**Kick-off: right-angle gear motor with hollow output**

Builders of small conveyors, mixers and feeders want a drive that slides onto the machine's shaft and lies along its side. We will build one: a three-phase motor and an oil-filled gear unit in one, with a keyed hollow output at 90 degrees to the motor. Plan for 20,000 a year at a works cost of €150 or less.

**Duty**
- 80 to 110 rpm and at least 15 Nm at the output, continuously, in air up to 40 °C.
- A jammed machine may put 100 Nm on the output; nothing in the drive may yield.
- 230/400 V, 50 Hz. The fitter changes the voltage in the terminal box. Cable entries are M16 and M20.
- IP55. Any moving part of the motor guarded to ISO 13857.
- Oil filled for life, any mounting attitude. Output seals must be replaceable without opening the gear case.

**Fit**
- Machine shaft 24 mm, with an 8 mm key to DIN 6885.
- Four M8 bolts at 90 x 74 mm on each of the top, underside and end; also a 75 mm h8 spigot with four M6 threads on a 90 mm circle round the output.
- When the drive is bolted by its underside, the customer's flat plate runs on under the motor.
- At most 420 mm long, 190 mm wide over the terminal box and 155 mm high; 12 kg at most.

**Means**
We have plastics moulding, welding, paint, a press shop, coil winding, heat treatment, sand and die foundries, turning, five-axis milling, broaching, hobbing and cylindrical grinding. The die foundry runs a single aluminium alloy. We can't grind or lap tooth flanks, and have no bevel gear generator. Suppliers cover forgings, sintered parts, extrusions, rubber, fasteners, bearings and seals.

# The design

**What the brief loads the drive with**

15 Nm at 94 rpm is 148 W. With about 7% lost in gears and seals the motor must give 159 W, so I take the next standard size, 0.18 kW. A four-pole motor runs near 1,400 rpm and gives 1.23 Nm. The 100 Nm jam, not the rated torque, sizes shafts, keys and teeth.

**1. Turning the corner without losing the torque**

The ratio is 14.93, so an ideal train gives 1.23 x 14.93 = 18.4 Nm. The 15 Nm target needs 82% efficiency, seals included. I expect a small worm pair at this ratio to fall short. A single bevel pair with an 11-tooth pinion would need some 164 teeth, a 262 mm wheel at module 1.6, against 155 mm of height. So I use two stages: spiral bevel 11:37 and helical 16:71.

**2. Bevel pair first**

In a jam the first stage carries 100 / 4.44 = 22.5 Nm. Placed last, the bevel pair would carry 100 Nm and grow by about the cube root of 4.44: its 60 mm wheel becomes 98 mm. Without a bevel generator those teeth are milled on five axes, so I keep them small. The helical pair can be hobbed.

**3. Gears sized by the jam**

- Helical pair: normal module 1.25, 58 mm centres, wheel 20 mm wide. Tooth force is 100 / 0.0473 = 2.1 kN; over 20 x 1.25 mm, with a form factor of about 2.6, that is 220 MPa.
- Bevel pair: module 1.6, face 10 mm. 22.5 Nm at 24.8 mm is 0.91 kN, or about 205 MPa.
- All four gears are case-hardened 20MnCr5. Flanks stay as cut, so teeth are thinned for 0.15 mm of backlash and the bevel teeth are crowned.

**4. A hollow shaft round the customer's 24 mm**

The C45 shaft has 40 mm journals in 6008 bearings. The machine keyway's corners lie 15.8 mm from the axis; a 35 mm journal would leave 1.7 mm over them, 40 mm leaves 4.2. The bore fits on a 25 mm land at each end and is relieved to 24.5 between them, because the pressed-on wheel squeezes the middle.

**5. Thrust from two meshes on one short shaft**

The pinion shaft runs in two 30202 tapered roller bearings. Shims behind their cups set end play and bevel backlash. Shims beside the motor's front bearing set the bevel pinion's depth.

**6. Motor axis raised 7 mm**

The fan cowl with its screws reaches 67 mm from the motor axis, but the underside pads lie 63 mm below the output axis. On one level the motor would foul the customer's plate. Raised 7 mm, it clears by 3 mm. The price is at the top: the motor stands 11 mm above the top pads, so a plate there must stop short of it.

**7. One casting between gears and motor**

A standard motor would bring its own front shield and a second flange joint. One input flange does both jobs: it centres in the housing on a 55 mm nose, holds the 6004 front bearing and carries the frame. That serves the €150. The bevel pinion's 11 mm shank is pressed into the motor shaft, so only the pinion needs gear steel.

**8. Aluminium case, open on one side**

The housing has roughly 820 cm² of wall; at 3.5 mm that is 290 cm³. In iron it would weigh 1.3 kg more, all of the margin to 12 kg. Die-cast A380 also gives pockets, ribs and cored holes at little cost per piece. A case split through the shafts would cut every bearing seat in two; instead a cover closes one side, with two dowels and fifteen M4 screws. Nuts for the M8 bolts lie in corner pockets.

**9. Oil in any attitude**

The fill is 0.45 litre. Four ports in the cover and one under the neck let the breather move to the highest of the five. Plug heads on the cover stay 0.5 mm below its mounting face. The output seals sit outside the bearings and circlips, so they come out with the case closed.

**10. The motor's heat, speed and terminals**

The stator is shrunk into a finned frame, and a shaft fan blows along the fins. The rotor cage is cast in A380, the foundry's alloy; it conducts worse than pure aluminium, so bars and rings are heavy. The rear bearing floats against a wave washer, so the shaft can grow. Six studs on a 16.5 mm grid take three links: side by side for 230 V, two of them in a row for 400 V. The grille has 5.8 mm square holes, with the blades 7 mm behind its outer face.

**Making**

- Housing, cover, flange, frame, rear shield, lid: die-cast and painted; all but the lid are machined at joints and seats.
- Output wheel: forged, turned, hobbed, hardened, bore ground. Pinion shaft: the same from bar, with ground journals.
- Bevel pair: turned, milled on five axes, hardened, seats ground.
- Hollow shaft, motor shaft and spacer: turned and ground.
- Winding: copper coils, inserted and varnished.
- Cores: stamped and interlocked; the cage is die-cast in the rotor core, and the rotor is ground on its shaft for a 0.3 mm air gap.
- Cowl: drawn, then pierced. Links and plates: stamped.
- Fan (PP) and terminal board (glass-filled PBT): moulded.
- Gaskets, slot liners and wedges: die-cut.
- Bought: bearings, seals, circlips, shims, keys, plugs, screws.

**Assembly**

1. Fit the near circlip, shims and tapered bearing cup in the housing.
2. Press the rotor on its shaft, grind and balance it, pass it through the flange's bearing, and fit shim, circlip, seal and bevel pinion.
3. Shrink the wound stator into the frame; join flange, frame and rear shield; add fan, cowl and terminals.
4. Bolt the motor to the housing.
5. Press wheels and bearings on both gear shafts and lower them in, meshed.
6. Fit dowels, gasket and cover, then the far cup, shim and circlip from outside.
7. Read play and backlash on the pinion shaft's end; press in the cap.
8. Fit the far output shim and circlip, output seals and plugs; fill and run.

**Check against the brief**

- Speed 80 to 110 rpm: to be tested; 94 rpm at 1,400, and I estimate 91 to 93 with this cage.
- 15 Nm: to be tested; about 17 Nm expected.
- 100 Nm jam: to be tested as a unit. Worked values are the tooth stresses above, where the core of 20MnCr5 yields at about 600 MPa, and 79 MPa on the wheel key (4.76 kN on 20 x 3 mm) and 128 MPa on the bevel key (2.81 kN on 11 x 2 mm), where C45 yields at about 300. The shafts and the pinion's press fit must still be worked out. The motor's front bearing isn't sized to run at that load; standing, it bears about 1.3 kN against a static rating of 5 kN.
- 40 °C air: to be tested. Plain polyester slot film holds the winding to about 130 °C.
- 230/400 V: met, by moving links. Entries: met, M16 and M20.
- IP55: to be tested. Gasket pressure midway between cover screws is low, which also makes oil leaks a point to watch. Work it out before release; if it is too low, the cover needs a stiffer rim or more screws.
- Finger guard: met at the grille, with the blades 7 mm behind 5.8 mm holes. Holes up to 6 mm need 5 mm, and a cowl 2 mm shallower would give just that, with nothing to spare; this depth leaves 2 mm for tolerances. The holes stay 0.2 mm under the limit, since any over 6 would need the blades 15 mm behind. Missed at the cowl's front edge: beside the corner screw bosses the air gaps are about 8.5 mm wide with the fan 27 mm in, and slots over 8 mm need 80. The cowl's corners must narrow them to under 8 mm; then they are to be tested.
- Life fill and any attitude: to be tested. With the output face opposite the cover pointing down, the bevel wheel doesn't dip and depends on the oil that its pinion brings. If it or the bearings above it run short, the fill must rise.
- Seals from outside: met.
- Machine shaft: met for 24 mm with an 8 mm keyway; the H7 fit is to be tested once the bearings are on, as they sit over part of each land.
- Mountings: met, 9 mm holes at 90 x 74 on three sides, 75 h8 spigot and M6 on 90. Spanner room in the cover-side pockets is tight. A machine wall at the output must stop short of the motor, which stands 17 mm past the face on the cover side and 43 mm past the other with its terminal box.
- Flat plate underneath: met; 3 mm under the motor, 1.2 mm under the neck's plug.
- Size: met, 380 x 170 x 137 mm against 420 x 190 x 155.
- Mass: met, 10.7 kg against 12.
- €150 at 20,000 a year: not costed, and open until it is, with the machine time for 40,000 bevel gears. Die castings, the shared flange and hobbed second stage serve it; five-axis bevel teeth work against it. Unground, unlapped flanks may also cost some quietness.

design.py (build123d, millimetres) builds the pieces and their assembly, and ends with product, the parts list, where each made piece names the folder of its shop programs. Its other words: bodies: what moves as one, the first standing still; joins: how the copies of a body hold; joints: a tree, each at 0 in the pose drawn; after: joints that move first; couples: gears, screws, belts and cables; order: each copy with the way it comes from, and how far; show: about six seconds of the product at work; stands: false if it is held, hung or bolted down; mounted: what a wall, door or bench holds; yearly: how many are made in a year; spec: the ratings, loads, sizes and flows of such a product; harnesses: wires and cables with their ends, holds and runs, cut to length; fills: oil, gas, sand, potting or vacuum in a vessel, not drawn; tolerances: datums, sizes and fits that matter, by piece. Part 1 of 2:

FILE: design.py
"""Right-angle helical bevel gear motor: 0.18 kW, four poles, ratio 14.93, 94 rpm at a hollow shaft."""
from functools import cache
from math import acos, asin, atan, cos, degrees, hypot, log, pi, radians, sin, sqrt, tan

from build123d import *


STOCK, PAD_STOCK = 0.5, 1.25  # machining stock on die castings, and on their drafted faces
EDGE, LEAD_IN = 0.5, 20  # chamfer on turned edges, and the angle of the cones that seals are pushed over
SEAT, SHRINK = 0.01, 0.04  # a shaft's over size under a bearing (k6) and under a hub
GRIP, SLIP = 0.02, 0.03  # a hole's under size round a dowel, and the play of a spigot
SEAL_LAND = 0.05  # under size, so that a bearing passes without scoring the land
CLEAR = {3: 3.4, 4: 4.5, 6: 6.6, 8: 9}  # ISO 273
PITCH = {3: 0.5, 4: 0.7, 6: 1, 10: 1, 16: 1.5, 20: 1.5}
TAP_DEPTH, CORE_PIN, CORE_DEPTH = {4: 10, 6: 13}, 4.8, 16

# Gears
PRESSURE_ANGLE, SHIFT, THINNING = 20, 0.3, 0.075  # two thinned teeth give 0.15 of backlash
MODULE, PINION_TEETH, WHEEL_TEETH = 1.25, 16, 71
CENTRES, RISE, PINION_FACE, WHEEL_FACE = 58, 7, 22, 20
HELIX = degrees(acos(MODULE * (PINION_TEETH + WHEEL_TEETH) / 2 / CENTRES))
PINION_TIP = MODULE * (PINION_TEETH / cos(radians(HELIX)) + 2 + 2 * SHIFT)
WHEEL_TIP = MODULE * (WHEEL_TEETH / cos(radians(HELIX)) + 2 - 2 * SHIFT)
BEVEL_MODULE, BEVEL_PINION_TEETH, BEVEL_WHEEL_TEETH = 1.6, 11, 37
BEVEL_FACE, SPIRAL, CROWN = 10, 30, 0.02  # ends, tips and roots of the teeth are eased, so that they bear in the middle
CONE = BEVEL_MODULE * hypot(BEVEL_PINION_TEETH, BEVEL_WHEEL_TEETH) / 2
RATIO = BEVEL_WHEEL_TEETH / BEVEL_PINION_TEETH * WHEEL_TEETH / PINION_TEETH
MESH_ANGLE = degrees(asin(RISE / CENTRES))
LAY = (CENTRES * cos(radians(MESH_ANGLE)), RISE)  # axis of the pinion shaft

# Standard rings: bore, outside, width
OUTPUT_SEAL, SEAL_DIMPLES = (40, 68, 8), 8  # DIN 3760
INPUT_SEAL, REAR_SEAL = (20, 42, 7), (15, 26, 7)  # DIN 3760
OUTPUT_BEARING, TAPER_BEARING, CONE_W = (40, 68, 15), (15, 35, 11.75), 11  # 6008 and 30202
FRONT_BEARING, REAR_BEARING = (20, 42, 12), (15, 35, 11)  # 6004 and 6202, greased for life
OUTPUT_SHIM, TAPER_SHIM = (55, 67.8, 0.5), (25, 34.8, 0.5)  # DIN 988, picked to set play and backlash
FRONT_SHIM, SHAFT_SHIM = (30, 41.8, 0.5), (20.1, 28, 0.5)  # DIN 988, picked to set the bevel pinion's depth without play
OUTPUT_CLIP, OUTPUT_GROOVE, FRONT_CLIP = (61, 71, 2.5), 2.65, (36.5, 44.5, 1.75)  # DIN 472, the outside is the groove
TAPER_CLIP, TAPER_GROOVE, CAP_L = (30.2, 37, 1.5), 1.6, 7  # DIN 472, under a sealing cap
SHAFT_CLIP, FAN_CLIP, CLIP_PLAY = (19, 23.4, 1.2), (11.5, 15, 1), 0.1  # DIN 471, the bore is the groove
WAVE_WASHER, O_RING, O_GROOVE, O_LEAD = (27.5, 34.5, 2), (52, 1.5), 2, 0.55
O_ROOT = 52.6  # squeezes the O-ring by a fifth
WASHER, SPRING_WASHER = (4.3, 9, 0.8), (4.3, 9, 0.5)  # for M4
OUTPUT_BORE, TAPER_BORE = OUTPUT_BEARING[1], TAPER_BEARING[1]  # H6: the outer rings have a standing load, and slide

# Housing: X toward the motor, Y up, Z along the output shaft, from the middle of that shaft
HEIGHT, SIDE, END = 63, 47, 125
BLOCK, BLOCK_END, NECK = 62, 70, 60
WALL, DEEP_DRAFT, POCKET_DRAFT = 3.5, 0.6, 2
PAD_START, PAD_END, CORNER = 30, 60, 5.5
MOUNT_ALONG, MOUNT_ACROSS = 90, 74  # holes for M8
RIM_W, RIM_H = 8, 0.6
TOP_BEVEL, LOW_BEVEL = (16, 17), (14, 7)  # high, deep
POCKET_IN, POCKET_END, POCKET_R, POCKET_DEPTH = 27.5, 62, 46.5, 24.5
POCKET_OUT, POCKET_RAMP = 56.5, 3  # how far out the pockets reach, and a little more metal left over a bearing
LUGS = (44.5, 56, 30)  # radius of the ring, reach and width of a lug
FACE, SPIGOT_D, SPIGOT_TOP, OUTPUT_CIRCLE = 55, 75, 57.5, 90
RIB_PITCH, RIB_W, RIB_H, RIB_START, RIB_END = 7.5, 3.6, 1.2, 35.5, 108
LABEL, LABEL_AT, LABEL_T = (33, 24), (90, -26.5), 0.5
BORE, BORE_KEY_W, BORE_KEY_DEPTH, SHAFT_END = 24, 8, 3.3, 59  # 24 H7 with a DIN 6885 keyway

# Gear room, far face and cover
FLOOR = SIDE - POCKET_DEPTH - WALL
WHEEL_ROOM, BEVEL_ROOM, LAND, END_WALL = 50.5, 31.2, 4, 7
FAR_POCKET_IN, FAR_POCKET_OUT = 28.5, 58  # a ring spanner passes over each M8 nut
BOSS, FAR_BOSS, BOSS_Z, HUB_WALL, RELIEF_D = 5.5, 5, 36, 4.5, 30
RELIEF_NOTCH, HUB_WEB = (20, (51, 8)), ((7, 20), (37, 5.5))  # where the two hubs meet
SCREW_BLOCK, SCREW_NECK, SCREW_END, SCREW_PAIR = 57.5, 55.5, 121, 15
SCREW_BOSS, SCREW_DEPTH = 4, 13
UPPER_SCREWS = [(-SCREW_BLOCK, SCREW_PAIR), (-SCREW_PAIR, SCREW_BLOCK), (SCREW_PAIR, SCREW_BLOCK), (80, SCREW_NECK), (SCREW_END, SCREW_NECK)]
END_SCREWS, THRUST_SCREWS = [(SCREW_END, y) for y in (24, -7, -37)], [(66.5, 41), (66.5, -28.5)]  # the last two flank the pinion shaft
RIM_SCREWS = END_SCREWS + [(x, up * y) for up in (1, -1) for x, y in UPPER_SCREWS]
COVER_SCREWS = RIM_SCREWS + THRUST_SCREWS
JACKS = [(0, SCREW_BLOCK), (113, -25)]  # M4 threads that lift the cover
DOWELS, DOWEL, DOWEL_DEPTH = [(-SCREW_BLOCK, 0), (100, SCREW_NECK)], (4, 12), 9
OIL_X = 96
OIL_PORTS = [(OIL_X, 36), (OIL_X, 1), (OIL_X, -48), (0, -50)]  # breather, level, and a drain for each of the two sumps
OIL_THREAD, OIL_BOSS, OIL_SEAT, OIL_DEPTH = 10, 14.5, 16, 8  # M10 x 1, for DIN 908 plugs
SPARE_PORT = (OIL_X, -58.8, 24)  # under the neck: it takes the breather when the cover is down
GASKET_T, GASKET_HOLE, COVER_T, FAR_LUGS = 0.5, 4.3, 4.5, (41, 53, 32)  # the lugs also stiffen the cover between its screws
FIELD = 0.2  # inside the joint the cover lies lower, and stays as cast
COVER_IN = SIDE + GASKET_T
COVER_OUT = COVER_IN + COVER_T
PLUG_Z = COVER_OUT - STOCK  # the plugs' heads stay under the mounting face

# Inside the gear unit
BEARING_IN, COLLAR_D, MESH_Z = 30, 48, 7
WHEEL_BORE, HUB_D, HUB_L = 42, 58, 34
BORE_LAND, BORE_RELIEF, BORE_RAMP = 25, 24.5, 1  # the wheel's press fit closes the bore, so it fits at its two ends only
CLIP_Z = BEARING_IN + OUTPUT_BEARING[2] + OUTPUT_SHIM[2]
GROOVE_Z = (CLIP_Z + OUTPUT_CLIP[2] - OUTPUT_GROOVE, CLIP_Z + OUTPUT_CLIP[2])
SEAL_Z = SPIGOT_TOP - EDGE - OUTPUT_SEAL[2]
SPACER_BORE, SPACER_L = 40.2, BEARING_IN + MESH_Z - HUB_L / 2
WHEEL_KEY, BEVEL_KEY = (12, 8, 32, 5, 3.3), (5, 5, 16, 3, 2.3)  # DIN 6885: wide, high, long, deep in shaft and hub
WHEEL_FRONT, WHEEL_RIM, WHEEL_MOUNT, PINION_MOUNT = 8, 15, 28, 32  # from the apex of the bevel pair
MOTOR_OFFSET, BEVEL_BORE, BEVEL_HUB = 5, 16, 27
LAY_NEAR, LAY_FAR, LAY_D = FLOOR, -MOTOR_OFFSET - WHEEL_MOUNT, 18.8
TAPER_SEAT = TAPER_BEARING[2] + TAPER_SHIM[2]
BEVEL_KEY_Z = -MOTOR_OFFSET - (WHEEL_FRONT + WHEEL_MOUNT) / 2
CAP_Z, CENTRE_HOLE = LAY_FAR - TAPER_SEAT - TAPER_CLIP[2], 2.5
PINION_NECK, SHANK_D, SHANK_L = 14.4, 11, 12  # the ground shank enters first and centres the pinion
KNURL_D, KNURL_L = 9, 8  # its straight-knurled tip bites into the motor shaft at any angle; drawn plain

# Motor: Z along its shaft from the housing's end face, Y up, the terminal box toward -X
FOOT, FOOT_T, FOOT_R, WEB_T = (84, 100), 12.5, 10, 5
BOND_AT, BOND_SEAT = (-10.5, 7), 12
BELL_Z, BELL_R, RING_Z, RING_R, JOINT_Z = 26, 56, 37, 57, 46
EAR_CIRCLE, EAR_TIP, EAR_W, EAR_FLANK, EAR_THREAD = 60, 65.5, 9, 30, 8.5
TUBE_R, FRAME_END, COLLAR_T = 53, 155, 6
KNOB_CIRCLE, KNOB_R, KNOB_FLANK = 57, 5, 48
KNOB_L = 8
FINS, FIN_PITCH, FIN_T = 8, 9.6, 3
FIN_ROOT, FIN_TOP, FIN_ARC, FIN_START, FIN_END = 39, 64, 105, 60, 147.5
BOX, BOX_Z, BOX_TOP, BOX_R, BOX_SCREWS = (72, 70), 85, 78, 3, (63, 61)
ENTRY_X, ENTRY_Y, ENTRY_DEPTH = -64, 36.5, 10
ENTRIES = {16: (67, 20), 20: (100, 27)}  # EN 60423 thread: place, seat
LID_GASKET_T, LID_SQUEEZE = 2, 0.4
LID_H, LID_RIM, LID_POST, LID_INSET = 22.5, 4.5, 16.5, 1.5
LID_BANDS, BAND = (-19.5, -11, 11, 19.5), (52, 4.5)
PLATE, PLATE_Z, PLATE_START, PLATE_SEAT = (62, 41), 105, 86.7, 1.5
PLATE_R = FIN_ARC - PLATE_SEAT
PLATE_ARC = degrees(PLATE[1] / PLATE_R)
COWL_Z, COWL_L, COWL_T, COWL_GAP = 145, 47, 0.8, 0.5
COWL_DIAGONAL, COWL_CORNER, COWL_EDGE, COWL_SCREW_Z = 67, 14, 9, 166
FIN_CENTRE, COWL_IN = FIN_TOP - FIN_ARC, FIN_TOP + COWL_GAP

# The motor's seat, its inside and its far end
STUD_SQUARE, NUT_Z, NUT_CUTTER, NUT_CUTTER_R = 64, 11, (63, 6), 68
NOSE_D, NOSE_Z, O_RING_Z, WAIST_D, THROAT_D = 55, -23, -3, 52, 37
FRONT_Z, FRONT_CLIP_Z = -FRONT_SHIM[2], -FRONT_BEARING[2] - 2 * FRONT_SHIM[2]
REGISTER_D, REGISTER_L = 106, 3
STATOR_D, STATOR_BORE, STATOR_SHRINK, AIR_GAP = 96, 58, 0.1, 0.3
CORE_Z, CORE_L, ROTOR_BORE, ROTOR_STOCK = 69, 60, 20, 0.4  # the rotor is ground true on its shaft
ROTOR_KNURL_L = 30  # a straight knurl in the middle of the rotor's seat grips the stamped bore; drawn plain
SLOTS, SLOT_IN, SLOT_OUT, SLOT_MOUTH, SLOT_R = 24, 30.2, 41, 2.2, 1.2
TOOTH_W, LINER_T, CUFF, WEDGE_T, WEDGE_LAP = 3.6, 0.2, 2, 0.25, 3
HEAD_L, HEAD_BORE, HEAD_D, PHASE_AMPS = 14, 60, 86, 0.68
BARS, SKEW, PEG, PEG_CIRCLE, PEGS = 22, 15, (7, 3), 23, 8  # the pegs are drilled to balance the rotor
BAR, END_RING = [(16.5, 1.5), (26.2, 4.2)], (27, 57, 7)
SHAFT_Z, SHAFT_D, TAIL_D = LAY[0] + PINION_MOUNT - END, 24, 19
SHIELD_D, SHIELD_T, SHIELD_HUB, REAR_Z = 94, 4, 43, 149
POST_T, POST_W, POST_TOP = 7, 9, 64.4
REAR_SEAT_Z = REAR_Z + REAR_BEARING[2] + WAVE_WASHER[2]
HUB_Z, SEAL_STOP, SHIELD_HOLE = REAR_Z - 2, REAR_SEAT_Z + REAR_SEAL[2], 23
SHIELD_END = SEAL_STOP + 1.2
FAN_Z, FAN_D, FAN_L, FAN_WALL, BLADES = 172, 104, 13, 2, 9
FAN_HUB_L, FAN_BORE, FAN_FLAT, FAN_SEAT = 11, 12, 5, 5
FAN_CLIP_Z, SHAFT_TAIL = FAN_Z + FAN_HUB_L + 0.2, FAN_Z + FAN_HUB_L + 3
GRILLE_R, GRILLE_HOLE, GRILLE_PITCH = 42, 5.8, 8  # ISO 13857 asks 5 to the blades for holes up to 6; they lie 7 behind
BOX_WALL, BOX_ROOF, LID_WALL = 3, 4, 2
WINDOW, WINDOW_Z, EARTH_AT, EARTH_X = (10, 40), 61, (21.5, 21.5), 58
SET_SCREW_AT, SET_SCREW_L = (5, 0), 5  # keeps the stator from turning in a hot frame
BOARD, BOARD_Z, BOARD_X, BOARD_T = (47, 31), 90, 63, 3
BARRIER_H = 2.5  # the links pass over it for star
WELL_D, WELL_WALL, WELL_DEPTH = 9.8, 2, 5  # sinks the earthed screw heads away from the live lugs
BOARD_SCREWS, STUD_PITCH = [(-8, 20.5), (8, -20.5)], 16.5
LINK_W, LINK_T = 8.5, 0.8
HEXAGON = {4: (7, 3.2), 6: (10, 5.2)}  # ISO 4032: across flats, high

# Shafts: where they start, each step's diameter and end, the chamfer, and by how much the lead-in cones narrow
HOLLOW_SHAFT = (-SHAFT_END, [(OUTPUT_SEAL[0] - SEAL_LAND, -CLIP_Z), (OUTPUT_BEARING[0] + SEAT, MESH_Z - HUB_L / 2 + EDGE), (WHEEL_BORE + SHRINK, MESH_Z + HUB_L / 2),
                             (COLLAR_D, BEARING_IN), (OUTPUT_BEARING[0] + SEAT, CLIP_Z), (OUTPUT_SEAL[0] - SEAL_LAND, SHAFT_END)], 1, {})
HALF_RELIEF = [(BORE, SHAFT_END - BORE_LAND), (BORE_RELIEF, SHAFT_END - BORE_LAND - BORE_RAMP)]
LAY_ENDS = (LAY_FAR - CONE_W, LAY_NEAR + CONE_W)
PINION_SHAFT = (LAY_ENDS[0], [(TAPER_BEARING[0] + SEAT, LAY_FAR + EDGE), (BEVEL_BORE + SHRINK / 2, -MOTOR_OFFSET - WHEEL_FRONT),
                              (LAY_D, LAY_NEAR), (TAPER_BEARING[0] + SEAT, LAY_ENDS[1])], 0.15, dict.fromkeys((*LAY_ENDS, LAY_FAR + EDGE), 0.7))
ROTOR_END = CORE_Z + CORE_L + 2
MOTOR_SHAFT = (SHAFT_Z, [(INPUT_SEAL[0] - SEAL_LAND, FRONT_CLIP_Z), (FRONT_BEARING[0] + SEAT, FRONT_Z), (SHAFT_D, CORE_Z), (ROTOR_BORE + SHRINK, ROTOR_END), (TAIL_D, REAR_Z),
                         (REAR_BEARING[0] + SEAT, REAR_SEAT_Z), (REAR_SEAL[0] - SEAL_LAND, FAN_Z), (FAN_BORE, SHAFT_TAIL)], EDGE, {SHAFT_Z: 2.3, ROTOR_END: 1, FAN_Z: 1.9})  # DIN 3760
NOSE = [(NOSE_D - 2, NOSE_Z), (NOSE_D - SLIP, NOSE_Z + 2), (NOSE_D - SLIP, 0)]
FRAME_SPIGOT, SHIELD_SPIGOT = [[(d - 2 * EDGE, z - REGISTER_L), (d - SLIP, z - REGISTER_L + EDGE), (d - SLIP, z)]
                               for d, z in ((REGISTER_D, JOINT_Z), (SHIELD_D, FRAME_END))]
CUT = Mode.SUBTRACT


# Features that several pieces share

def level(z):
    return Plane.XY.offset(z)


def circle_of(radius, start=0, count=4):
    return [(radius * cos(radians(start + 360 * k / count)), radius * sin(radians(start + 360 * k / count))) for k in range(count)]


def corners(wide, high):
    return [(a * wide / 2, b * high / 2) for a, b in ((1, 1), (-1, 1), (-1, -1), (1, -1))]


def patch(x0, x1, y0, y1, mode=Mode.ADD):
    with Locations(((x0 + x1) / 2, (y0 + y1) / 2)):
        Rectangle(abs(x1 - x0), abs(y1 - y0), mode=mode)


def turned(profile, mode=Mode.ADD):
    """Revolves an outline of (diameter, z) about Z."""
    with BuildSketch(Plane.XZ) as section:
        Polygon(*[(d / 2, z) for d, z in profile])
    revolve(section.sketch, Axis.Z, mode=mode)


def tapered(sketch, z0, z1, angle=0, mode=Mode.ADD, plane=Plane.XY, round_off=0):
    """Extrudes a sketch from z0 to z1; it narrows by the draft angle on the way."""
    bodies = []
    for face in sketch.faces():
        with BuildPart() as body:
            extrude(level(z0) * face, z1 - z0, dir=(0, 0, 1))
            if angle:
                draft(body.faces().filter_by(Plane.XY, reverse=True), Plane((0, 0, z0), z_dir=(0, 0, z1 - z0)), angle)
            if round_off:
                fillet(body.edges().group_by(Axis.Z)[-(z1 > z0)], round_off)
        bodies.append(plane * body.part)
    add(bodies, mode=mode)


def disc(d, z0, z1, at=((0, 0),), angle=0, mode=Mode.ADD, plane=Plane.XY):
    """Round bosses or holes from z0 to z1."""
    with BuildSketch() as section:
        with Locations(*at):
            Circle(d / 2)
    tapered(section.sketch, z0, z1, angle, mode, plane)


def block(size, radius, z0, z1, at=((0, 0),), angle=0, mode=Mode.ADD, plane=Plane.XY):
    """Pads or pockets with round corners from z0 to z1."""
    with BuildSketch() as section:
        with Locations(*at):
            RectangleRounded(*size, radius)
    tapered(section.sketch, z0, z1, angle, mode, plane)


def blend(part, z, radius):
    """Rounds the foot of the last feature, which stands on the level z."""
    fillet([e for e in part.edges(Select.LAST) if max(abs((e @ t).Z - z) for t in (0, 0.5, 1)) < 0.01 and e.is_interior], radius)


def tapped(size, plane, at, depth=None):
    """Blind threads into a face, drilled three pitches deeper."""
    depth = depth or TAP_DEPTH[size]
    disc(size, 0, -depth, at, mode=CUT, plane=plane)
    disc(size - PITCH[size], 0, -depth - 3 * PITCH[size], at, mode=CUT, plane=plane)


def seat(d, mouth, floor, at=((0, 0),), plane=Plane.XY):
    """A bored seat with a lead-in."""
    disc(d, mouth, floor, at, mode=CUT, plane=plane)
    disc(d + 2 * EDGE, mouth, mouth + (1 if floor > mouth else -1), at, 45, CUT, plane)


def stepped(z, steps, edge=EDGE, cones=()):
    """The outline of a shaft with its ends and shoulders chamfered, or led in by a cone."""
    def corner(at, rise):
        if at in cones and rise > 0:
            return cones[at], cones[at] / 2 / tan(radians(LEAD_IN))
        return (2 * edge, edge) if rise > 3 * edge else (0, 0)

    sizes, outline = [0, *[d for d, _ in steps], 0], []
    for (d, end), before, after in zip(steps, sizes, sizes[2:]):
        first, last = corner(z, d - before), corner(end, d - after)
        outline += dict.fromkeys([(d - first[0], z), (d, z + first[1]), (d, end - last[1]), (d - last[0], end)])
        z = end
    return outline


def shaft(outline):
    turned([(0, outline[0][1]), *outline, (0, outline[-1][1])])


def groove(root, z, wide):
    turned([(root, z), (root + 10, z), (root + 10, z + wide), (root, z + wide)], CUT)


def spigot(outline):
    """Turns a spigot that points to -Z, its end and the face round it."""
    (d, tip), foot = outline[0], outline[-1][1]
    turned([(d - 20, tip - 2), (d - 20, tip), *outline, (3 * RING_R, foot), (3 * RING_R, tip - 2)], CUT)


def keyseat(key, d, z):
    with BuildSketch(Plane.YZ.offset(d / 2 - key[3])) as slot:
        with Locations((0, z)):
            SlotOverall(key[2], key[0], rotation=90)
    extrude(slot.sketch, key[1], mode=CUT)


def keyed_bore(d, wide, deep, side=1):
    with BuildSketch() as section:
        Circle(d / 2)
        patch(0, side * (d / 2 + deep), -wide / 2, wide / 2)
    extrude(section.sketch, SHAFT_END, both=True, mode=CUT)


# Gears

def tooth_gap(teeth, module, shift, helix, thinning=THINNING, crown=0, curl=0):
    """The gap between two involute teeth, square to the axis, centred on +X; crown eases tip and root, curl bends both flanks one way."""
    normal, r = radians(PRESSURE_ANGLE), teeth * module / cos(radians(helix)) / 2
    base = r * cos(atan(tan(normal) / cos(radians(helix))))
    root, top = r - module * (1.25 - shift), r + module * (1.1 + shift)

    def flank(radius, side):
        pitch, here = acos(base / r), acos(min(base / radius, 1))
        thinner = thinning + crown * ((radius - r) / module - shift) ** 2
        half = (pi / 2 - 2 * shift * tan(normal)) / teeth + thinner / 2 / r + (tan(here) - here) - (tan(pitch) - pitch)
        angle = side * half + curl * hypot(radius * cos(half) - r, radius * sin(half)) ** 2
        return radius * cos(angle), radius * sin(angle)

    start = root + 0.25 * module
    with BuildSketch() as gap:
        with BuildLine():
            for side in (1, -1):
                Spline(*[flank(start + (top - start) * k / 5, side) for k in range(6)])
            ThreePointArc(flank(start, 1), (root, 0), flank(start, -1))
            Polyline(flank(top, 1), (top + module / 2, 0), flank(top, -1))
        make_face()
    return gap.face()


def helical_teeth(teeth, shift, tip, face, hand):
    """A toothed cylinder about z = 0, where a gap lies on +X."""
    twist = hand * degrees(2 * face * sin(radians(HELIX)) / (teeth * MODULE))
    gap = tooth_gap(teeth, MODULE, shift, HELIX)
    with BuildSketch() as section:
        with Locations(Rot(0, 0, -twist / 2)):
            Circle(tip / 2)
        with PolarLocations(0, teeth, -twist / 2):
            add(gap, mode=CUT)
    return Pos(0, 0, -face / 2) * Solid.extrude_linear_with_rotation(section.face(), (0, 0, 0), (0, 0, face), twist)


def pitch_angle(teeth):
    return asin(teeth * BEVEL_MODULE / 2 / CONE)


def tooth_zone(teeth, shift):
    """A bevel blank's corners from the apex: under the toe, toe tip, heel tip, under the heel."""
    a, module, toe = pitch_angle(teeth), BEVEL_MODULE * cos(radians(SPIRAL)), 1 - BEVEL_FACE / CONE
    tip, under = module * (1 + shift), module * (shift - 1.5)
    return [(2 * f * (CONE * sin(a) + h * cos(a)), f * (CONE * cos(a) - h * sin(a))) for f, h in ((toe, under), (toe, tip), (1, tip), (1, under))]


def spiral_gap(teeth, shift, hand):
    """One gap of a spiral bevel gear, lofted through sections on the back cones."""
    a, sections = pitch_angle(teeth), []
    curl = hand * tan(radians(SPIRAL)) / tan(a) / (2 * CONE ** 2)  # a flat section's rim lies further from the apex, and so further along the spiral
    for along in (1, 0.5, 0, -0.5, -1):
        gap = Pos(-CONE * tan(a), 0) * tooth_gap(teeth / cos(a), BEVEL_MODULE * cos(radians(SPIRAL)), shift, SPIRAL, THINNING + CROWN * along ** 2, CROWN, curl)
        heel = Rot(0, degrees(a), 0) * Pos(0, 0, CONE) * gap
        f = (CONE - BEVEL_FACE / 2 + along * (BEVEL_FACE / 2 + 1)) / CONE
        sections.append(Rot(0, 0, hand * degrees(tan(radians(SPIRAL)) * log(f) / sin(a))) * heel.outer_wire().scale(f, about=(0, 0, 0)))
    return Solid.make_loft(sections)


def bevel_pinion_outline(shank=SHANK_D + SHRINK / 2):
    _, toe, heel, under = tooth_zone(BEVEL_PINION_TEETH, SHIFT)
    step, end = PINION_MOUNT + SHANK_L, PINION_MOUNT + SHANK_L + KNURL_L
    return [toe, heel, (PINION_NECK, under[1]), (PINION_NECK, PINION_MOUNT), (shank, PINION_MOUNT), (shank, step - (shank - KNURL_D) / 2),
            (KNURL_D, step), (KNURL_D, end - EDGE), (KNURL_D - 2 * EDGE, end)]


def bevel_wheel_outline():
    under, toe, heel, back = tooth_zone(BEVEL_WHEEL_TEETH, -SHIFT)
    return [(under[0] - 1, WHEEL_FRONT), toe, heel, (heel[0], WHEEL_RIM - EDGE), (heel[0] - 2 * EDGE, WHEEL_RIM), (BEVEL_HUB + 4, WHEEL_RIM),
            (BEVEL_HUB, WHEEL_RIM + 2), (BEVEL_HUB, WHEEL_MOUNT - 1.5), (BEVEL_HUB - 3, WHEEL_MOUNT)]


def make_bevel_pinion():
    gap = spiral_gap(BEVEL_PINION_TEETH, SHIFT, -1)
    with BuildPart() as pinion:
        shaft(bevel_pinion_outline())
        with PolarLocations(0, BEVEL_PINION_TEETH):
            add(gap, mode=CUT)
    return pinion.part


def make_bevel_wheel():
    gap = spiral_gap(BEVEL_WHEEL_TEETH, -SHIFT, 1)
    with BuildPart() as wheel:
        shaft(bevel_wheel_outline())
        with PolarLocations(0, BEVEL_WHEEL_TEETH):
            add(gap, mode=CUT)
        keyed_bore(BEVEL_BORE, BEVEL_KEY[0], BEVEL_KEY[4])
        seat(BEVEL_BORE, WHEEL_FRONT, WHEEL_MOUNT)
    return wheel.part


def make_pinion_shaft():
    teeth = helical_teeth(PINION_TEETH, SHIFT, PINION_TIP, PINION_FACE, 1)
    (start, end), centre = LAY_ENDS, 2 * CENTRE_HOLE * tan(radians(30))
    with BuildPart() as pinion:
        turned([(0, start + CENTRE_HOLE), (centre, start), *stepped(*PINION_SHAFT), (centre, end), (0, end - CENTRE_HOLE)])
        add(Pos(0, 0, MESH_Z) * teeth)
        keyseat(BEVEL_KEY, BEVEL_BORE, BEVEL_KEY_Z)
    return pinion.part


def make_output_wheel():
    teeth = helical_teeth(WHEEL_TEETH, -SHIFT, WHEEL_TIP, WHEEL_FACE, -1)
    with BuildPart() as wheel:
        shaft(stepped(-HUB_L / 2, [(HUB_D, HUB_L / 2)]))
        add(teeth)
        keyed_bore(WHEEL_BORE, WHEEL_KEY[0], WHEEL_KEY[4])
        seat(WHEEL_BORE, HUB_L / 2, 0)
    return wheel.part


def make_hollow_shaft():
    with BuildPart() as hollow:
        shaft(stepped(*HOLLOW_SHAFT))
        keyed_bore(BORE, BORE_KEY_W, BORE_KEY_DEPTH, -1)
        for end in (SHAFT_END, -SHAFT_END):
            seat(BORE, end, 0)
        turned([*HALF_RELIEF, *[(d, -z) for d, z in reversed(HALF_RELIEF)]], CUT)
        keyseat(WHEEL_KEY, WHEEL_BORE, MESH_Z)
    return hollow.part


def make_spacer():
    return make_ring(SPACER_BORE, COLLAR_D, SPACER_L)


# Housing and cover

def corner_pockets(inner, outer, radius, bevel_radius=0):
    with BuildSketch() as pockets:
        for up in (1, -1):
            patch(-outer, -inner, up * inner, up * outer)
            patch(inner, POCKET_END, up * inner, up * outer)
        Circle(radius, mode=CUT)
        if bevel_radius:
            with Locations(LAY):
                Circle(bevel_radius, mode=CUT)
        fillet(pockets.vertices(), 2.2)
    return pockets.sketch


@cache
def opening():
    """The mouth of the gear room in the far face."""
    reach, arm, high, wall = BLOCK - LAND, FAR_POCKET_IN - LAND, NECK - LAND, END - END_WALL
    (screws, upper), (_, lower) = THRUST_SCREWS
    with BuildSketch() as mouth:
        Circle(WHEEL_ROOM)
        Rectangle(2 * arm, 2 * reach)
        patch(-reach, 0, -arm, arm)
        patch(POCKET_END + LAND, wall, -high, high)
        patch(POCKET_END, screws + SCREW_BOSS, lower - SCREW_BOSS, upper + SCREW_BOSS, CUT)
        patch(0, wall, -arm, 0)
        with Locations(LAY):
            Circle(BEVEL_ROOM)
        with Locations(*RIM_SCREWS, *DOWELS, JACKS[0]):
            Circle(SCREW_BOSS, mode=CUT)
        with Locations(*[(END, RISE + up * STUD_SQUARE / 2) for up in (1, -1)]):
            Rectangle(2 * (TAP_DEPTH[6] + 6), 2 * BOSS, mode=CUT)
        fillet(mouth.vertices(), 2.2)
    return mouth.sketch


@cache
def cover_outline():
    notches = corner_pockets(FAR_POCKET_IN, BLOCK_END, WHEEL_ROOM + WALL, BEVEL_ROOM + WALL)
    with BuildSketch() as outline:
        Rectangle(2 * BLOCK - 1, 2 * BLOCK - 1)
        patch(0, END, -NECK, NECK)
        add(notches, mode=CUT)
        fillet([v for v in outline.vertices() if max(-v.X, abs(v.Y)) > NECK - 2], 5)
    return outline.sketch


def neck_bevels(inset, start):
    """Cuts the slopes above and below the near side of the neck."""
    for up, (high, deep) in ((1, TOP_BEVEL), (-1, LOW_BEVEL)):
        y, z = NECK - inset, SIDE - inset
        with BuildSketch() as wedge:
            Polygon((up * (y - 2 * high), z + deep), (up * (y + high), z - 2 * deep), (up * (y + high), z + deep))
        tapered(wedge.sketch, start, 2 * END, mode=CUT, plane=Plane.YZ)


def thread_bosses(radius):
    """Behind the four threads of an output face."""
    with BuildSketch() as bosses:
        with PolarLocations(OUTPUT_CIRCLE / 2 - radius, 4):
            SlotCenterToCenter(2 * radius, 2 * radius)
    return bosses.sketch


def lugs(ring, reach, wide, inset=0, hub=None):
    """The outline of an output face, with the pinion shaft's hub if that comes through."""
    with BuildSketch() as face:
        Rectangle(3 * reach, wide - 2 * inset)
        Rectangle(wide - 2 * inset, 3 * reach)
        with Locations(Rot(0, 0, 45)):
            Circle(reach - inset, mode=Mode.INTERSECT)
        Circle(ring - inset)
        if hub:
            with Locations(hub):
                Circle(TAPER_BORE / 2 + HUB_WALL + 0.5)
        fillet(face.vertices(), 2 if hub else 3)
    return face.sketch


def gear_room():
    mouth, roof = opening(), FACE - 2.5
    with BuildPart() as room:
        tapered(mouth, -SIDE - STOCK, SIDE - WALL, DEEP_DRAFT, round_off=0.8)
        neck_bevels(WALL - 0.5, POCKET_END)
        with BuildSketch() as hollow:
            add(lugs(*LUGS, 2.5))
            patch(LUGS[0] - 1, END, -NECK, NECK, CUT)
            with Locations(DOWELS[0], JACKS[0]):
                Circle(2 * SCREW_BOSS, mode=CUT)
        tapered(hollow.sketch, SIDE - WALL, roof, 3)
        with BuildSketch() as bosses:
            for up in (1, -1):
                patch(-BLOCK_END, WALL - POCKET_IN, up * (POCKET_IN - WALL), up * BLOCK_END)
                patch(POCKET_IN - WALL, POCKET_END + WALL, up * (POCKET_IN - WALL), up * BLOCK_END)
            Circle(POCKET_R - WALL, mode=CUT)
            with Locations(LAY):
                Circle(TAPER_BEARING[1] / 2 + HUB_WALL)
            fillet(bosses.vertices(), 1.5)
        for sketch, end in ((bosses.sketch, FLOOR), (thread_bosses(BOSS), BOSS_Z)):
            tapered(sketch, roof, end, 1.5, CUT)
        disc(OUTPUT_BEARING[1] + 2 * HUB_WALL, roof, BEARING_IN, angle=POCKET_DRAFT, mode=CUT)
        disc(TAPER_BEARING[1] - STOCK, FLOOR, LAY_NEAR + TAPER_SEAT - STOCK, [LAY], 1.5)
        for d, at in ((RELIEF_D, LAY), RELIEF_NOTCH):
            disc(d, BEARING_IN, SIDE - WALL, [at], 1.5)
            with BuildSketch() as hollow:
                with Locations(at):
                    Circle(d / 2 - 0.5)
                add(lugs(*LUGS, 3), mode=Mode.INTERSECT)
            tapered(hollow.sketch, SIDE - WALL, roof, 3)
        block(HUB_WEB[0], 1, roof, BEARING_IN, [HUB_WEB[1]], 1.5, CUT)
        disc(2 * BOSS - 1, roof, BOSS_Z, [(OUTPUT_CIRCLE / 2, 0)], POCKET_DRAFT, CUT)
        block((OIL_SEAT + 2, 2 * OIL_DEPTH), 2, SIDE, SPARE_PORT[2] - OIL_SEAT / 2, [SPARE_PORT[:2]], 1.5, CUT)
    return room.part


def output_boss(plane, size, hub=None):
    """The four-lugged face and the spigot round the output, as cast."""
    disc(SPIGOT_D + 3 * STOCK, FACE, SPIGOT_TOP + STOCK, angle=4, plane=plane)
    tapered(lugs(*size, hub=hub), SIDE, FACE + STOCK, 8, plane=plane)


def output_seat(plane):
    """Machines the face, spigot, bore, circlip groove and four threads of one output side."""
    with BuildSketch(plane.offset(FACE)) as face:
        Circle(END)
        Circle(SPIGOT_D / 2, mode=CUT)
    extrude(face.sketch, WALL, mode=CUT)
    disc(2 * HEIGHT, SPIGOT_TOP, HEIGHT, mode=CUT, plane=plane)
    seat(OUTPUT_BORE, SPIGOT_TOP, FLOOR, plane=plane)
    seat(OUTPUT_BORE, BEARING_IN, CLIP_Z, plane=plane)
    disc(OUTPUT_CLIP[1], *GROOVE_Z, mode=CUT, plane=plane)
    tapped(6, plane.offset(FACE), circle_of(OUTPUT_CIRCLE / 2))


INPUT_FACE = Plane((END, RISE, -MOTOR_OFFSET), x_dir=(0, 0, -1), z_dir=(1, 0, 0))
PADS = [Plane((0, HEIGHT, 0), (1, 0, 0), (0, 1, 0)), Plane((0, -HEIGHT, 0), (1, 0, 0), (0, -1, 0)), Plane((-HEIGHT, 0, 0), (0, 1, 0), (-1, 0, 0))]
SPARE_SEAT = Plane(SPARE_PORT, (1, 0, 0), (0, -1, 0))
FAR, FAR_OUTPUT = Plane((0, 0, 0), (1, 0, 0), (0, 0, -1)), Plane((0, 0, 0), (1, 1, 0), (0, 0, -1))


@cache
def input_core():
    """What is cored from the motor's end: the input bore, and the two ribs that take the studs."""
    face, rib = PAD_STOCK, STUD_SQUARE / 2
    with BuildPart() as core:
        block((2 * rib + 28, 2 * rib + 12), 5, face, SIDE, [(-MOTOR_OFFSET, 0)], plane=INPUT_FACE)
        disc(NOSE_D - 3 * STOCK, NOSE_Z - 1, face, angle=-2 * DEEP_DRAFT, plane=INPUT_FACE)
        block((2 * rib - 14, BOSS), 2, face, face - CORE_DEPTH, [(0, rib), (0, -rib)], 2.5, plane=INPUT_FACE)
        disc(CORE_PIN, face, face - CORE_DEPTH, [*corners(2 * rib, 2 * rib), (-rib - 11, rib + 0.5), (-rib - 11, -rib)], 2.5, plane=INPUT_FACE)
        disc(CORE_PIN, face, -SCREW_BOSS, [(-rib - 11, y - RISE) for _, y in END_SCREWS], 2.5, plane=INPUT_FACE)
    return core.part


@cache
def housing_casting():
    pad, end, room = HEIGHT + PAD_STOCK, END + PAD_STOCK, gear_room()
    near = corner_pockets(POCKET_IN, POCKET_OUT, POCKET_R)
    far = corner_pockets(FAR_POCKET_IN, FAR_POCKET_OUT, WHEEL_ROOM + WALL, BEVEL_ROOM + WALL)
    half = [(-BLOCK, PAD_START - 2), (-pad, PAD_START + 1), (-pad, pad - CORNER), (CORNER - pad, pad), (-PAD_START - 1, pad), (2 - PAD_START, BLOCK),
            (PAD_START - 2, BLOCK), (PAD_START + 1, pad), (PAD_END, pad), (PAD_END + 3, BLOCK), (BLOCK_END - 2, BLOCK), (BLOCK_END, NECK), (END - 1, NECK)]
    with BuildPart() as rim:
        with BuildSketch() as band:
            patch(END - RIM_W - 1, end, -NECK - RIM_H, NECK + RIM_H)
        tapered(band.sketch, -SIDE - STOCK, SIDE + RIM_H, DEEP_DRAFT)
        neck_bevels(-RIM_H, BLOCK_END)
    with BuildPart() as casting:
        with BuildSketch() as outline:
            Polygon(*[(x, -y) for x, y in half], *reversed(half))
        tapered(outline.sketch, -SIDE - STOCK, SIDE, DEEP_DRAFT)
        fillet(casting.edges().group_by(Axis.Z)[-1], 1.5)
        neck_bevels(0, BLOCK_END + 0.5)
        add(rim.part)
        output_boss(Plane.XY, LUGS)
        blend(casting, SIDE, 1.5)
        with BuildSketch() as ribs:
            for row in (-3, -2, -1, 1, 2, 3):
                start, stop = RIB_START, RIB_END if row > -2 else LABEL_AT[0] - LABEL[0] / 2 - 1
                with Locations(((start + stop) / 2, row * RIB_PITCH)):
                    SlotOverall(stop - start, RIB_W)
        tapered(ribs.sketch, SIDE, SIDE + RIB_H, 30)
        tapered(near, SIDE, SIDE - POCKET_DEPTH, POCKET_DRAFT, CUT, round_off=1.5)
        with BuildSketch() as ramp:  # over the pinion shaft's bearing
            Polygon((POCKET_IN - 0.5, SIDE), (POCKET_IN - 0.5, FLOOR), (POCKET_IN + POCKET_RAMP, FLOOR))
        tapered(ramp.sketch, POCKET_IN, POCKET_END + 1, plane=Plane.YZ)
        tapered(far, -SIDE - STOCK, FLOOR, DEEP_DRAFT, CUT, round_off=1)
        add(room, mode=CUT)
        disc(OUTPUT_BEARING[1] - STOCK, SPIGOT_TOP + STOCK, FLOOR, angle=1, mode=CUT)
        disc(CORE_PIN, FACE + STOCK, FACE + STOCK - CORE_DEPTH, circle_of(OUTPUT_CIRCLE / 2), 1.5, CUT)
        add(input_core(), mode=CUT)
    return casting.part


def make_housing():
    casting = housing_casting()
    with BuildPart() as housing:
        add(casting)
        for face in (*PADS, INPUT_FACE, FAR.offset(SIDE)):
            split(bisect_by=face, keep=Keep.BOTTOM)
        for face in PADS:
            disc(CLEAR[8], 0, POCKET_OUT - HEIGHT - 1.5, corners(MOUNT_ALONG, MOUNT_ACROSS), mode=CUT, plane=face)
        output_seat(Plane.XY)
        seat(TAPER_BORE, FLOOR, LAY_NEAR + TAPER_SEAT, [LAY])
        disc(NOSE_D, 0, NOSE_Z - 1, mode=CUT, plane=INPUT_FACE)
        disc(NOSE_D + 2 * O_LEAD, 0, -2, angle=LEAD_IN, mode=CUT, plane=INPUT_FACE)
        disc(OIL_SEAT, 0, WALL, mode=CUT, plane=SPARE_SEAT)
        disc(OIL_THREAD, 0, -OIL_DEPTH, mode=CUT, plane=SPARE_SEAT)
        tapped(6, INPUT_FACE, corners(STUD_SQUARE, STUD_SQUARE))
        tapped(4, FAR.offset(SIDE), [(x, -y) for x, y in COVER_SCREWS], SCREW_DEPTH)
        disc(DOWEL[0] - GRIP, -SIDE, DOWEL_DEPTH - SIDE, DOWELS, mode=CUT)
    return housing.part


@cache
def cover_casting():
    outline, mouth, inner = cover_outline(), opening(), -COVER_IN - FIELD
    with BuildPart() as casting:
        tapered(outline, STOCK - COVER_IN, -COVER_OUT, 3)
        fillet(casting.edges().group_by(Axis.Z)[0], 1)
        output_boss(FAR_OUTPUT, FAR_LUGS, FAR_OUTPUT.to_local_coords(Vector(LAY)))
        blend(casting, -COVER_OUT, 1)
        tapered(mouth, 0, inner, mode=CUT)
        with BuildSketch() as hubs:
            Circle(OUTPUT_BEARING[1] / 2 + HUB_WALL)
            with Locations(LAY):
                Circle(TAPER_BEARING[1] / 2 + HUB_WALL)
            fillet([v for v in hubs.vertices() if v.Y and v.X < CENTRES], 1.5)
        tapered(hubs.sketch, inner, -BEARING_IN, POCKET_DRAFT)
        blend(casting, inner, 0.8)
        tapered(thread_bosses(FAR_BOSS), -inner, BOSS_Z, 1.5, plane=FAR_OUTPUT)
        disc(CORE_PIN, FACE + STOCK, FACE + STOCK - CORE_DEPTH, circle_of(OUTPUT_CIRCLE / 2), 1.5, CUT, FAR_OUTPUT)
        disc(OIL_BOSS, inner, OIL_DEPTH - PLUG_Z, OIL_PORTS, 3)
        disc(OIL_THREAD - 1.5, OIL_DEPTH - PLUG_Z, -COVER_OUT, OIL_PORTS, 3, CUT)
        disc(OUTPUT_BEARING[1] - STOCK, -BEARING_IN, -HEIGHT, angle=1, mode=CUT)
        disc(TAPER_BEARING[1] - STOCK, -BEARING_IN, -HEIGHT, [LAY], 1, CUT)
    return casting.part


def make_cover():
    casting, mouth = cover_casting(), opening()
    with BuildPart() as cover:
        add(casting)
        with BuildSketch() as joint:
            patch(-BLOCK, END, -BLOCK, BLOCK)
            add(mouth, mode=CUT)
        tapered(joint.sketch, -COVER_IN, 0, mode=CUT)
        output_seat(FAR_OUTPUT)
        seat(TAPER_BORE, -FACE, 0, [LAY])
        disc(TAPER_CLIP[1], CAP_Z, CAP_Z + TAPER_GROOVE, [LAY], mode=CUT)
        disc(OIL_SEAT, -PLUG_Z, -COVER_OUT, OIL_PORTS, mode=CUT)
        for d, places in ((CLEAR[4], COVER_SCREWS), (4, JACKS), (DOWEL[0] + SLIP, DOWELS), (OIL_THREAD, OIL_PORTS)):
            disc(d, -FACE, 0, places, mode=CUT)
    return cover.part


def make_cover_gasket():
    outline, mouth = cover_outline(), opening()
    with BuildPart() as gasket:
        tapered(outline, 0, GASKET_T)
        tapered(mouth, 0, GASKET_T, mode=CUT)
        disc(GASKET_HOLE, 0, GASKET_T, COVER_SCREWS + DOWELS, mode=CUT)
    return gasket.part


def make_rating_plate():
    with BuildPart() as plate:
        block(LABEL, 2, 0, LABEL_T)
    return plate.part


# Motor

def eared_ring():
    """The ring with four screw ears where flange and frame meet."""
    root = EAR_W / 2 + 12 * tan(radians(EAR_FLANK))
    with BuildSketch() as ring:
        with PolarLocations(0, 4):
            Polygon((EAR_TIP - 12, -root), (EAR_TIP, -EAR_W / 2), (EAR_TIP, EAR_W / 2), (EAR_TIP - 12, root))
        Circle(RING_R)
        fillet(ring.vertices(), 1.5)
    return ring.sketch


BOND_FACE = Plane((-FOOT[0] / 2 + STOCK, *BOND_AT), (0, 0, 1), (-1, 0, 0))


@cache
def flange_casting():
    ring, (wide, high), edge = eared_ring(), FOOT, RING_Z - BELL_Z - 1
    with BuildPart() as casting:
        block(FOOT, FOOT_R, FOOT_T + 1, -STOCK, angle=1.5)
        with BuildSketch() as bell:
            Circle(BELL_R)
        tapered(bell.sketch, RING_Z, BELL_Z - 0.5, round_off=edge)
        with BuildSketch(Plane.XZ) as gap:  # opens to both sides
            Polygon((-high, FOOT_T - 2), (0, FOOT_T + 0.7), (high, FOOT_T - 2), (high, BELL_Z + 2.3), (0, BELL_Z - 0.4), (-high, BELL_Z + 2.3))
        extrude(gap.sketch, high, both=True, mode=CUT)
        disc(WAIST_D, 0, RING_Z)
        fillet(casting.edges(Select.LAST).filter_by(GeomType.ELLIPSE), 2)
        tapered(ring, RING_Z, JOINT_Z + STOCK, 1.5)
        with BuildSketch(Plane.YZ) as upright:
            Polygon((2 - high / 2, FOOT_T - 2), (high / 2 - 2, FOOT_T - 2), (high / 2 + 3, BELL_Z + 5), (-high / 2 - 3, BELL_Z + 5))
        extrude(upright.sketch, WEB_T / 2, both=True)
        for side in (1, -1):
            with BuildSketch() as web:
                Polygon((0, -WEB_T / 2 - 0.7), (side * (wide / 2 - 0.5), -WEB_T / 2), (side * (wide / 2 - 0.5), WEB_T / 2), (0, WEB_T / 2 + 0.7))
                fillet([v for v in web.vertices() if abs(v.X) > 1], 1.5)
            tapered(web.sketch, FOOT_T - 2, BELL_Z + 2)
        disc(NOSE_D + 3 * STOCK, 0, NOSE_Z - STOCK, angle=1)
        with BuildSketch() as hollow:
            RectangleRounded(wide - 2 * WALL, high - 2 * WALL, 3)
            Circle(NOSE_D / 2 + 1, mode=CUT)
            with Locations(*corners(wide, high)):
                RectangleRounded(wide - STUD_SQUARE + 12, high - STUD_SQUARE + 12, 6, mode=CUT)
            patch(-wide, 0, BOND_AT[0] - WALL, BOND_AT[0] + WALL, CUT)
            fillet([v for v in hollow.vertices() if v.Y and (min(wide / 2 - abs(v.X), high / 2 - abs(v.Y)) < 4 or hypot(v.X, v.Y) < NOSE_D / 2 + 2)], 1.5)
            with Locations(*corners(STUD_SQUARE + 2, high - 16)):
                Circle(WALL)
            with Locations(*corners(STUD_SQUARE, STUD_SQUARE)):
                Circle(3)
        tapered(hollow.sketch, -STOCK, NUT_Z - 3, 3.5, CUT, round_off=0.8)
        with BuildSketch(Plane.XZ) as inside:
            Polygon((0, -STOCK), (THROAT_D / 2, -STOCK), (THROAT_D / 2 + 0.3, 2.5), (WAIST_D / 2 - 4, 3), (WAIST_D / 2 - 3, BELL_Z + WALL),
                    (BELL_R - WALL - 1, BELL_Z + WALL), (REGISTER_D / 2 - STOCK, JOINT_Z + 1), (0, JOINT_Z + 1))
            fillet(inside.vertices().group_by(Axis.Y)[-2], 5)
        revolve(inside.sketch, Axis.Z, mode=CUT)
        disc(FRONT_BEARING[1] - STOCK, NOSE_Z - STOCK, -STOCK, angle=1, mode=CUT)
        disc(3.2, JOINT_Z + STOCK, RING_Z + 1.5, circle_of(EAR_CIRCLE), 2.5, CUT)
    return casting.part


def make_input_flange():
    casting = flange_casting()
    with BuildPart() as flange:
        add(casting)
        spigot(NOSE)
        groove(O_ROOT, O_RING_Z - O_GROOVE / 2, O_GROOVE)
        split(bisect_by=level(JOINT_Z), keep=Keep.BOTTOM)
        seat(FRONT_BEARING[1], NOSE_Z, 0)
        disc(FRONT_CLIP[1], FRONT_CLIP_Z + CLIP_PLAY, FRONT_CLIP_Z - FRONT_CLIP[2], mode=CUT)
        seat(REGISTER_D, JOINT_Z, JOINT_Z - REGISTER_L - EDGE)
        disc(CLEAR[4], RING_Z, JOINT_Z, circle_of(EAR_CIRCLE), mode=CUT)
        disc(CLEAR[6], 0, FOOT_T + 1, corners(STUD_SQUARE, STUD_SQUARE), mode=CUT)
        disc(NUT_CUTTER[0], NUT_Z, NUT_Z + NUT_CUTTER[1], circle_of(NUT_CUTTER_R, 45), mode=CUT)
        disc(BOND_SEAT, 0, 2, mode=CUT, plane=BOND_FACE)
        tapped(4, BOND_FACE, [(0, 0)])
    return flange.part


BOX_PLANE = Plane((0, 0, BOX_Z), (0, 0, 1), (-1, 0, 0))
UPWARD, FRAME_JOINT = Plane((0, 0, 0), (0, 0, 1), (0, 1, 0)), Plane((0, 0, JOINT_Z), (1, 0, 0), (0, 0, -1))
BOARD_POSTS = [(BOARD_Z - BOX_Z + x, y) for x, y in BOARD_SCREWS]


def fin_bank(notch=None):
    with BuildPart() as bank:
        rows = [((FIN_START + FIN_END) / 2, (k - (FINS - 1) / 2) * FIN_PITCH) for k in range(FINS)]
        with BuildSketch() as roots:
            with Locations(*rows):
                Rectangle(FIN_END - FIN_START, FIN_T)
        tapered(roots.sketch, FIN_ROOT, FIN_TOP + 1, 1.5, plane=UPWARD)
        disc(2 * FIN_ARC, 0, FRAME_END, [(0, FIN_CENTRE)], mode=Mode.INTERSECT)
        if notch:
            add(notch, mode=CUT)
        fillet([e for e in bank.edges() if e.center().Y > TUBE_R and abs((e % 0.5).Z) > 0.5], 0.5)
    return bank.part


def plate_seat():
    """The ramped notch in the upper fins that the motor's plate lies in."""
    with BuildPart() as notch:
        with BuildSketch(Plane.XZ):
            with Locations((FIN_ARC, PLATE_Z)):
                Trapezoid(PLATE[0] + 9 * PLATE_SEAT, 2 * PLATE_SEAT, 30, rotation=90)
        revolve(axis=Axis.Z, revolution_arc=PLATE_ARC + 4)
    return Pos(0, FIN_CENTRE) * Rot(0, 0, PLATE_START - 2) * notch.part


def knobbed_ring():
    """The frame's section at the four screw bosses between the banks of fins."""
    apex = KNOB_CIRCLE + KNOB_R / sin(radians(KNOB_FLANK))
    with BuildSketch() as ring:
        with PolarLocations(0, 4, 45):
            Polygon((apex, 0), *[(apex - 14, side * 14 * tan(radians(KNOB_FLANK))) for side in (1, -1)])
        fillet([v for v in ring.vertices() if hypot(v.X, v.Y) > KNOB_CIRCLE], KNOB_R)
        Circle(TUBE_R)
    return ring.sketch


def frame_core(front, rear):
    stator_end = CORE_Z + CORE_L
    with BuildPart() as core:
        turned([(0, front), (STATOR_D + 5, front), (STATOR_D + 4, CORE_Z - 3), (STATOR_D - STOCK, CORE_Z - 1), (SHIELD_D + 0.2, stator_end - STOCK),
                (SHIELD_D - STOCK, stator_end), (SHIELD_D - 2.5 * STOCK, rear), (0, rear)])
    return core.part

@cache
def frame_casting():
    bank, ears, knobs, (long, high) = fin_bank(), eared_ring(), knobbed_ring(), BOX
    front, rear = JOINT_Z - REGISTER_L - STOCK, FRAME_END + STOCK
    with BuildPart() as room:
        with BuildSketch() as mouth:
            Rectangle(long - 2 * BOX_WALL, high - 2 * BOX_ROOF)
            with Locations(*corners(long, high)):
                Rectangle(16.4, 16.4, mode=CUT)
            fillet(mouth.vertices(), 1.5)
        tapered(mouth.sketch, BOX_TOP, FIN_ROOT, 0.8, plane=BOX_PLANE)
        disc(2 * TUBE_R, 0, rear, mode=CUT)
        block(WINDOW, 3, TUBE_R + 1, FIN_ROOT, [(WINDOW_Z - BOX_Z, 0)], 3, plane=BOX_PLANE)
        disc(9.5, FIN_ROOT, BOARD_X - WELL_DEPTH, BOARD_POSTS, 1.5, CUT, BOX_PLANE)
        disc(9.5, FIN_ROOT, EARTH_X + STOCK, [EARTH_AT], 1.5, CUT, BOX_PLANE)
        block((18, 9.5), 2, FIN_ROOT, EAR_TIP - 1.5, [(JOINT_Z + 4 - BOX_Z, 0)], 1.5, CUT, BOX_PLANE)  # keeps the ear's thread blind
    with BuildPart() as casting:
        disc(2 * TUBE_R, front, rear)
        add([fin_bank(plate_seat()), *[Rot(0, 0, turn) * bank for turn in (90, 180, 270)]])
        fillet([e for e in casting.edges(Select.LAST) if all(abs(hypot(p.X, p.Y) - TUBE_R) < 0.01 and abs(p.Y) > 1 for p in (e @ 0, e @ 1))], 0.8)
        disc(REGISTER_D + 2 * STOCK, front, JOINT_Z)
        tapered(ears, JOINT_Z - STOCK, JOINT_Z + COLLAR_T)
        tapered(knobs, JOINT_Z + 2, JOINT_Z + 2 + KNOB_L)
        tapered(knobs, FRAME_END - KNOB_L, rear)
        block(BOX, BOX_R, BOX_TOP, FIN_ROOT - 2, angle=-0.8, plane=BOX_PLANE)
        for z, d in ENTRIES.values():
            disc(d, ENTRY_Y, high / 2 - 1, [(z, ENTRY_X)], -5, plane=UPWARD)
        add(room.part, mode=CUT)
        add(frame_core(front, rear), mode=CUT)
    return casting.part


def make_motor_frame():
    casting, front = frame_casting(), JOINT_Z - REGISTER_L
    with BuildPart() as frame:
        add(casting)
        spigot(FRAME_SPIGOT)
        split(bisect_by=level(FRAME_END), keep=Keep.BOTTOM)
        disc(STATOR_D, front, CORE_Z + CORE_L, mode=CUT)
        seat(SHIELD_D, FRAME_END, front)
        tapped(4, FRAME_JOINT, circle_of(EAR_CIRCLE), EAR_THREAD)
        disc(BOND_SEAT, EARTH_X, BOARD_X, [EARTH_AT], mode=CUT, plane=BOX_PLANE)  # bare seat of the earth lug
        tapped(4, level(FRAME_END), circle_of(KNOB_CIRCLE, 45))
        for height, places in ((BOX_TOP, corners(*BOX_SCREWS)), (BOARD_X - WELL_DEPTH, BOARD_POSTS), (EARTH_X, [EARTH_AT])):
            tapped(4, BOX_PLANE.offset(height), places)
        disc(4, FIN_ROOT, BOARD_X, [SET_SCREW_AT], mode=CUT, plane=BOX_PLANE)
        for thread, (z, _) in ENTRIES.items():
            disc(thread, ENTRY_Y, ENTRY_Y - ENTRY_DEPTH, [(z, ENTRY_X)], mode=CUT, plane=UPWARD)
    return frame.part


def outward(angle, z):
    return Plane((0, 0, z), (0, 0, 1), (cos(radians(angle)), sin(radians(angle)), 0))


COWL_SIDES = [outward(angle, COWL_SCREW_Z) for angle in range(0, 360, 90)]


@cache
def shield_casting():
    knobs, back = knobbed_ring(), FRAME_END + SHIELD_T
    with BuildPart() as casting:
        with BuildSketch() as plate:
            add(knobs)
            with PolarLocations(COWL_IN + 2 * STOCK - POST_T, 4):
                RectangleRounded(2 * POST_T, POST_W, 2)
        tapered(plate.sketch, FRAME_END - STOCK, SHIELD_END + 1, 1.5)
        block((2 * (COWL_IN - POST_T),) * 2, 2, back, SHIELD_END + 1, angle=-3, mode=CUT)
        disc(SHIELD_HUB, back, SHIELD_END, angle=2)
        fillet(casting.edges(Select.LAST).filter_by(GeomType.CIRCLE), 3)
        turned([(SHIELD_D + 2.5 * STOCK, FRAME_END), (SHIELD_D + 1.5 * STOCK, FRAME_END - REGISTER_L), (SHIELD_D - 5, FRAME_END - REGISTER_L), (SHIELD_D - 6, FRAME_END)])
        disc(SHIELD_HUB, FRAME_END, HUB_Z, angle=3)
        blend(casting, FRAME_END - STOCK, 1.5)
        disc(REAR_BEARING[1] - STOCK, HUB_Z, REAR_SEAT_Z - STOCK, angle=2, mode=CUT)
        disc(REAR_SEAL[1] - STOCK, REAR_SEAT_Z - 1, SEAL_STOP - STOCK, angle=3, mode=CUT)
        disc(SHIELD_HOLE, SEAL_STOP - 1, SHIELD_END, angle=5, mode=CUT)
    return casting.part


def make_rear_shield():
    casting = shield_casting()
    with BuildPart() as shield:
        add(casting)
        spigot(SHIELD_SPIGOT)
        seat(REAR_BEARING[1], HUB_Z, REAR_SEAT_Z)
        seat(REAR_SEAL[1], REAR_SEAT_Z, SEAL_STOP)
        disc(CLEAR[4], FRAME_END, FRAME_END + SHIELD_T, circle_of(KNOB_CIRCLE, 45), mode=CUT)
        for side in COWL_SIDES:
            split(bisect_by=side.offset(POST_TOP), keep=Keep.BOTTOM)
            disc(3, COWL_IN, COWL_IN - POST_T, mode=CUT, plane=side)
    return shield.part
